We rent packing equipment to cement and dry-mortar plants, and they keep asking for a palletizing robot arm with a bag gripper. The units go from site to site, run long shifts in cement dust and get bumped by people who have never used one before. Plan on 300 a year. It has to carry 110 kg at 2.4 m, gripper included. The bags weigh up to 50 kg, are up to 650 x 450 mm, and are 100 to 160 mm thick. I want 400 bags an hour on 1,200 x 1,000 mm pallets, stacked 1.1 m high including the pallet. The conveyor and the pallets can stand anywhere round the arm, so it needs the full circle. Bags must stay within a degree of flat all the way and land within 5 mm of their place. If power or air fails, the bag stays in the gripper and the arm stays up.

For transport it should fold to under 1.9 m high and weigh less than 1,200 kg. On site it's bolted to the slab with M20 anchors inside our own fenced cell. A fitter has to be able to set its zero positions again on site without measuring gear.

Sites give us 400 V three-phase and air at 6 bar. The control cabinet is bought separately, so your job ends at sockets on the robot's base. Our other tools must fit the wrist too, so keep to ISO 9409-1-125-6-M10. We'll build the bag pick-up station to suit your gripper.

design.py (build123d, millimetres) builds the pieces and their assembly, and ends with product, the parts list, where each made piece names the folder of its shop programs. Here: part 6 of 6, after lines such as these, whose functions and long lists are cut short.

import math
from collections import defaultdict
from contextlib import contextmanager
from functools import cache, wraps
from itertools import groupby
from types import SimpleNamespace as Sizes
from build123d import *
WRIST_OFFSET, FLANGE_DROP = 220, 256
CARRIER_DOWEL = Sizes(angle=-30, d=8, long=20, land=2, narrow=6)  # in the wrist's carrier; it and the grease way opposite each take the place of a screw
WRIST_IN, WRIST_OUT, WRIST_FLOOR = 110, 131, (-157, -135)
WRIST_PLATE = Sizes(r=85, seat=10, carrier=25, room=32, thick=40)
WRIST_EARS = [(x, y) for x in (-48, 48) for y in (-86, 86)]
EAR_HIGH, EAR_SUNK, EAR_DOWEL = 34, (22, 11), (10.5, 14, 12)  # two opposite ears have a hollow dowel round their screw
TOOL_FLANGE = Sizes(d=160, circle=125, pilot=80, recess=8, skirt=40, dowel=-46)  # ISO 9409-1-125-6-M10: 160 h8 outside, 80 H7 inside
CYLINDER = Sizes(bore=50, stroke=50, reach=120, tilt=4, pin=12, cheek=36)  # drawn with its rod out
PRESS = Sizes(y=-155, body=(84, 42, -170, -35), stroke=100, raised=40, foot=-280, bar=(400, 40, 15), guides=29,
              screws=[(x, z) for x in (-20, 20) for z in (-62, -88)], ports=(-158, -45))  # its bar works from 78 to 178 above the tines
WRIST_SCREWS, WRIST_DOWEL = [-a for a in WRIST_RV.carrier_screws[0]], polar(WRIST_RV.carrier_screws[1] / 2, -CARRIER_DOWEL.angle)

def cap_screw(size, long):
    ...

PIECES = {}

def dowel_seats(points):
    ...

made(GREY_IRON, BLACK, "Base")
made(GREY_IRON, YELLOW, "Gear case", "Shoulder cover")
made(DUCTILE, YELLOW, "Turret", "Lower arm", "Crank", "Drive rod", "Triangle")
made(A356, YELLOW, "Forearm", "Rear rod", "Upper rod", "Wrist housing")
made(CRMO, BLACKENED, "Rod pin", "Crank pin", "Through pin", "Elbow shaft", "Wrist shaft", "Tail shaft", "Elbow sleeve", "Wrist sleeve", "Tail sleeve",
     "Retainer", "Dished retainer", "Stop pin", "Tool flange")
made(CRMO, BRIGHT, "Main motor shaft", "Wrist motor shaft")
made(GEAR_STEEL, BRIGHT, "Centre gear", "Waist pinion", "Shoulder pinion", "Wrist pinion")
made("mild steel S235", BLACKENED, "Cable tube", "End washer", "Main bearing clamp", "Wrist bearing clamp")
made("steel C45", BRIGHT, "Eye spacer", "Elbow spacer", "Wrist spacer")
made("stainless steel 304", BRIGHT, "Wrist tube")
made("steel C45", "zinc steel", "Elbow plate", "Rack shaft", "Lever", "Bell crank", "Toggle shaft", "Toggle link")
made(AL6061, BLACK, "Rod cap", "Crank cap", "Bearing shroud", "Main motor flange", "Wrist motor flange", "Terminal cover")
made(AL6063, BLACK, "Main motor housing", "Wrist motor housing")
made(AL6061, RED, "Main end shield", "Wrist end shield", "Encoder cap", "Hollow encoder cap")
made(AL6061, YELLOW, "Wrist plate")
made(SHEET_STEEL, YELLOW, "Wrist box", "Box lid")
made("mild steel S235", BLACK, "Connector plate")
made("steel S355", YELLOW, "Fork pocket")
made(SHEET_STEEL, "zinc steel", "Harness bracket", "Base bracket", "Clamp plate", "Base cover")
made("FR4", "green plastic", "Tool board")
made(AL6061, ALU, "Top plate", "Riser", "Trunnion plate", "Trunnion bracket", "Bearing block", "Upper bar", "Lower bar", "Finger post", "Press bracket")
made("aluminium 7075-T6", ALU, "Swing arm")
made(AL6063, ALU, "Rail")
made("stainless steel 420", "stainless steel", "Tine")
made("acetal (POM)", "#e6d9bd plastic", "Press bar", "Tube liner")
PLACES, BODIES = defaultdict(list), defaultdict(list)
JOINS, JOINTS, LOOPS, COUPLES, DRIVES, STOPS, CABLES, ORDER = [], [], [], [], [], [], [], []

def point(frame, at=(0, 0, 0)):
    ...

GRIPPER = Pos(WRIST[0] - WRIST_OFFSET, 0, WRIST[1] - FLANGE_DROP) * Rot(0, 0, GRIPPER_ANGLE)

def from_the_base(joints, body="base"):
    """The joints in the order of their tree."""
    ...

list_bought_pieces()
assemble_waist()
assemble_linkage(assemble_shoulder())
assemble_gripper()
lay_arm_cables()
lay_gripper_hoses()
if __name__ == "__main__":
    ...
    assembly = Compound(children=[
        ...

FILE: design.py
        *[place * cap_screw(12, 30) for place in PLACES["Screw M12x30"]],  # Screw M12x30
        *[place * cap_screw(12, 35) for place in PLACES["Screw M12x35"]],  # Screw M12x35
        *[place * cap_screw(12, 40) for place in PLACES["Screw M12x40"]],  # Screw M12x40
        *[place * cap_screw(12, 45) for place in PLACES["Screw M12x45"]],  # Screw M12x45
        *[place * cap_screw(12, 60) for place in PLACES["Screw M12x60"]],  # Screw M12x60
        *[place * cap_screw(16, 60) for place in PLACES["Screw M16x60"]],  # Screw M16x60
        *[place * cap_screw(16, 70) for place in PLACES["Screw M16x70"]],  # Screw M16x70
        *[place * cap_screw(16, 80) for place in PLACES["Screw M16x80"]],  # Screw M16x80
        *[place * cap_screw(16, 120) for place in PLACES["Screw M16x120"]],  # Screw M16x120
    ])

    OPEN, SHUT = ({"near fingers": stroke, "far fingers": stroke} for stroke in (CYLINDER.stroke, 0))
    LIFTED, PRESSED = ({"near press": stroke, "far press": stroke} for stroke in (PRESS.stroke - PRESS.raised, -20))
    product = {
        "name": "Four-axis palletizing robot, 110 kg at 2.4 m, with bag gripper",
        "yearly": 300,
        "pieces": PIECES,
        "bodies": BODIES,
        "joins": JOINS,
        "joints": from_the_base(JOINTS),
        "stops": STOPS,
        "loops": LOOPS,
        "couples": COUPLES,
        "drives": DRIVES,
        # Gear case and turret are clamped and reamed as a pair before assembly, and stay together. The wrist's dowel seats are blind, and are held to position.
        "tolerances": {"together": [["Gear case", "Turret"]],
                       "Wrist plate": dowel_seats([(*ear, -WRIST_PLATE.seat - EAR_DOWEL[2] / 4) for ear in WRIST_EARS[1:3]]
                                                  + [(*WRIST_DOWEL, CARRIER_DOWEL.long / 4 - WRIST_PLATE.carrier)]),
                       "Wrist housing": dowel_seats([(x - WRIST_OFFSET, WRIST_FLOOR[0] + EAR_DOWEL[2] / 4, z) for x, z in WRIST_EARS[::3]])},
        "tools": [{"on": "Tool flange-1", "at": point(GRIPPER), "payload_kg": 110}],
        # The controller, with its stop buttons and the contactors that they open, stands in a cabinet of its own; its cables end at the base's sockets.
        # 400 V three-phase, a servo amplifier for each axis, power socket: waist, shoulder and crank motors 18 A, 59 A peak, each on a 12 mm
        #   cable (4 x 2.5 + 2 x 0.75 mm2); flange motor 8 A, 21 A peak, on a 10 mm cable (4 x 1.5 + 2 x 0.75 mm2).
        #   Each amplifier limits its current and trips on a fault. Earth runs in each of these cables, and from the socket to a stud of its own on the connector plate.
        # 24 V 5 A, the controller's four brake outputs, power socket: 1.25 A a brake, on the pair in its motor's cable; a stop cuts them and the brakes close.
        # 5 V 0.8 A, the amplifiers' feedback inputs, signal socket: 0.2 A an encoder, each on an 8 mm cable.
        # 6 V 1 mA, the fused battery box: a 4 mm lead to the signal socket and on through the encoder cables; it keeps the turn counts.
        # 24 V 0.75 A, the controller's I/O supply, signal socket: the 8 mm tool cable to J1 of the tool board, with two valve commands and five inputs.
        #   J2 and the 5 mm gripper cable reach the valve terminal by the slip ring and the junction box: two coils of 0.125 A on Q1 and Q2,
        #   four reed switches (3 mm leads) and the pressure switch (4 mm lead). J3 feeds the four spare sockets of the wrist box.
        # Air, 6 bar, the base's bulkhead: an 8 mm hose by the rotary union to the regulator and the valves, and two to each cylinder.
        #   Without current the valves shut the fingers; their toggles hold without air. The end locks carry no load: they keep the knees from shaking back,
        #   and only the air that opens the fingers lets them go.
        "cables": CABLES,
        "order": ORDER,
        "show": [{"move": {"shoulder": 60, "crank": 10, "flange": 30, **OPEN, **LIFTED}, "seconds": 1.1},
                 {"move": {"shoulder": 78, "crank": 22}, "seconds": 0.6},
                 {"move": SHUT, "seconds": 0.4},
                 {"move": PRESSED, "seconds": 0.4},
                 {"move": {"shoulder": 50, "crank": -25}, "seconds": 0.8},
                 {"move": {"waist": 100, "flange": -60}, "seconds": 1.4},
                 {"move": {"shoulder": 96, "crank": 8}, "seconds": 0.8},
                 {"move": {**OPEN, **LIFTED}, "seconds": 0.4},
                 {"move": {"shoulder": 55, "crank": -15}, "seconds": 0.7},
                 {"move": {"waist": 0, "shoulder": 0, "crank": 0, "flange": 0, "near press": 0, "far press": 0, **SHUT}, "seconds": 1.3}],
        "carries": [{"on": [f"Tine-{k}" for k in range(1, 13)], "newtons": 500}],
        "stands": False,
        "mounted": ["Base-1"],
        # It works in a fenced cell whose gate stops it, and like its kind has no guards of its own.
        "spec": {"grams": 1090000,
                 "volts": 400, "mates": [["Tool flange-1", f"PCD {TOOL_FLANGE.circle}"]]},
    }
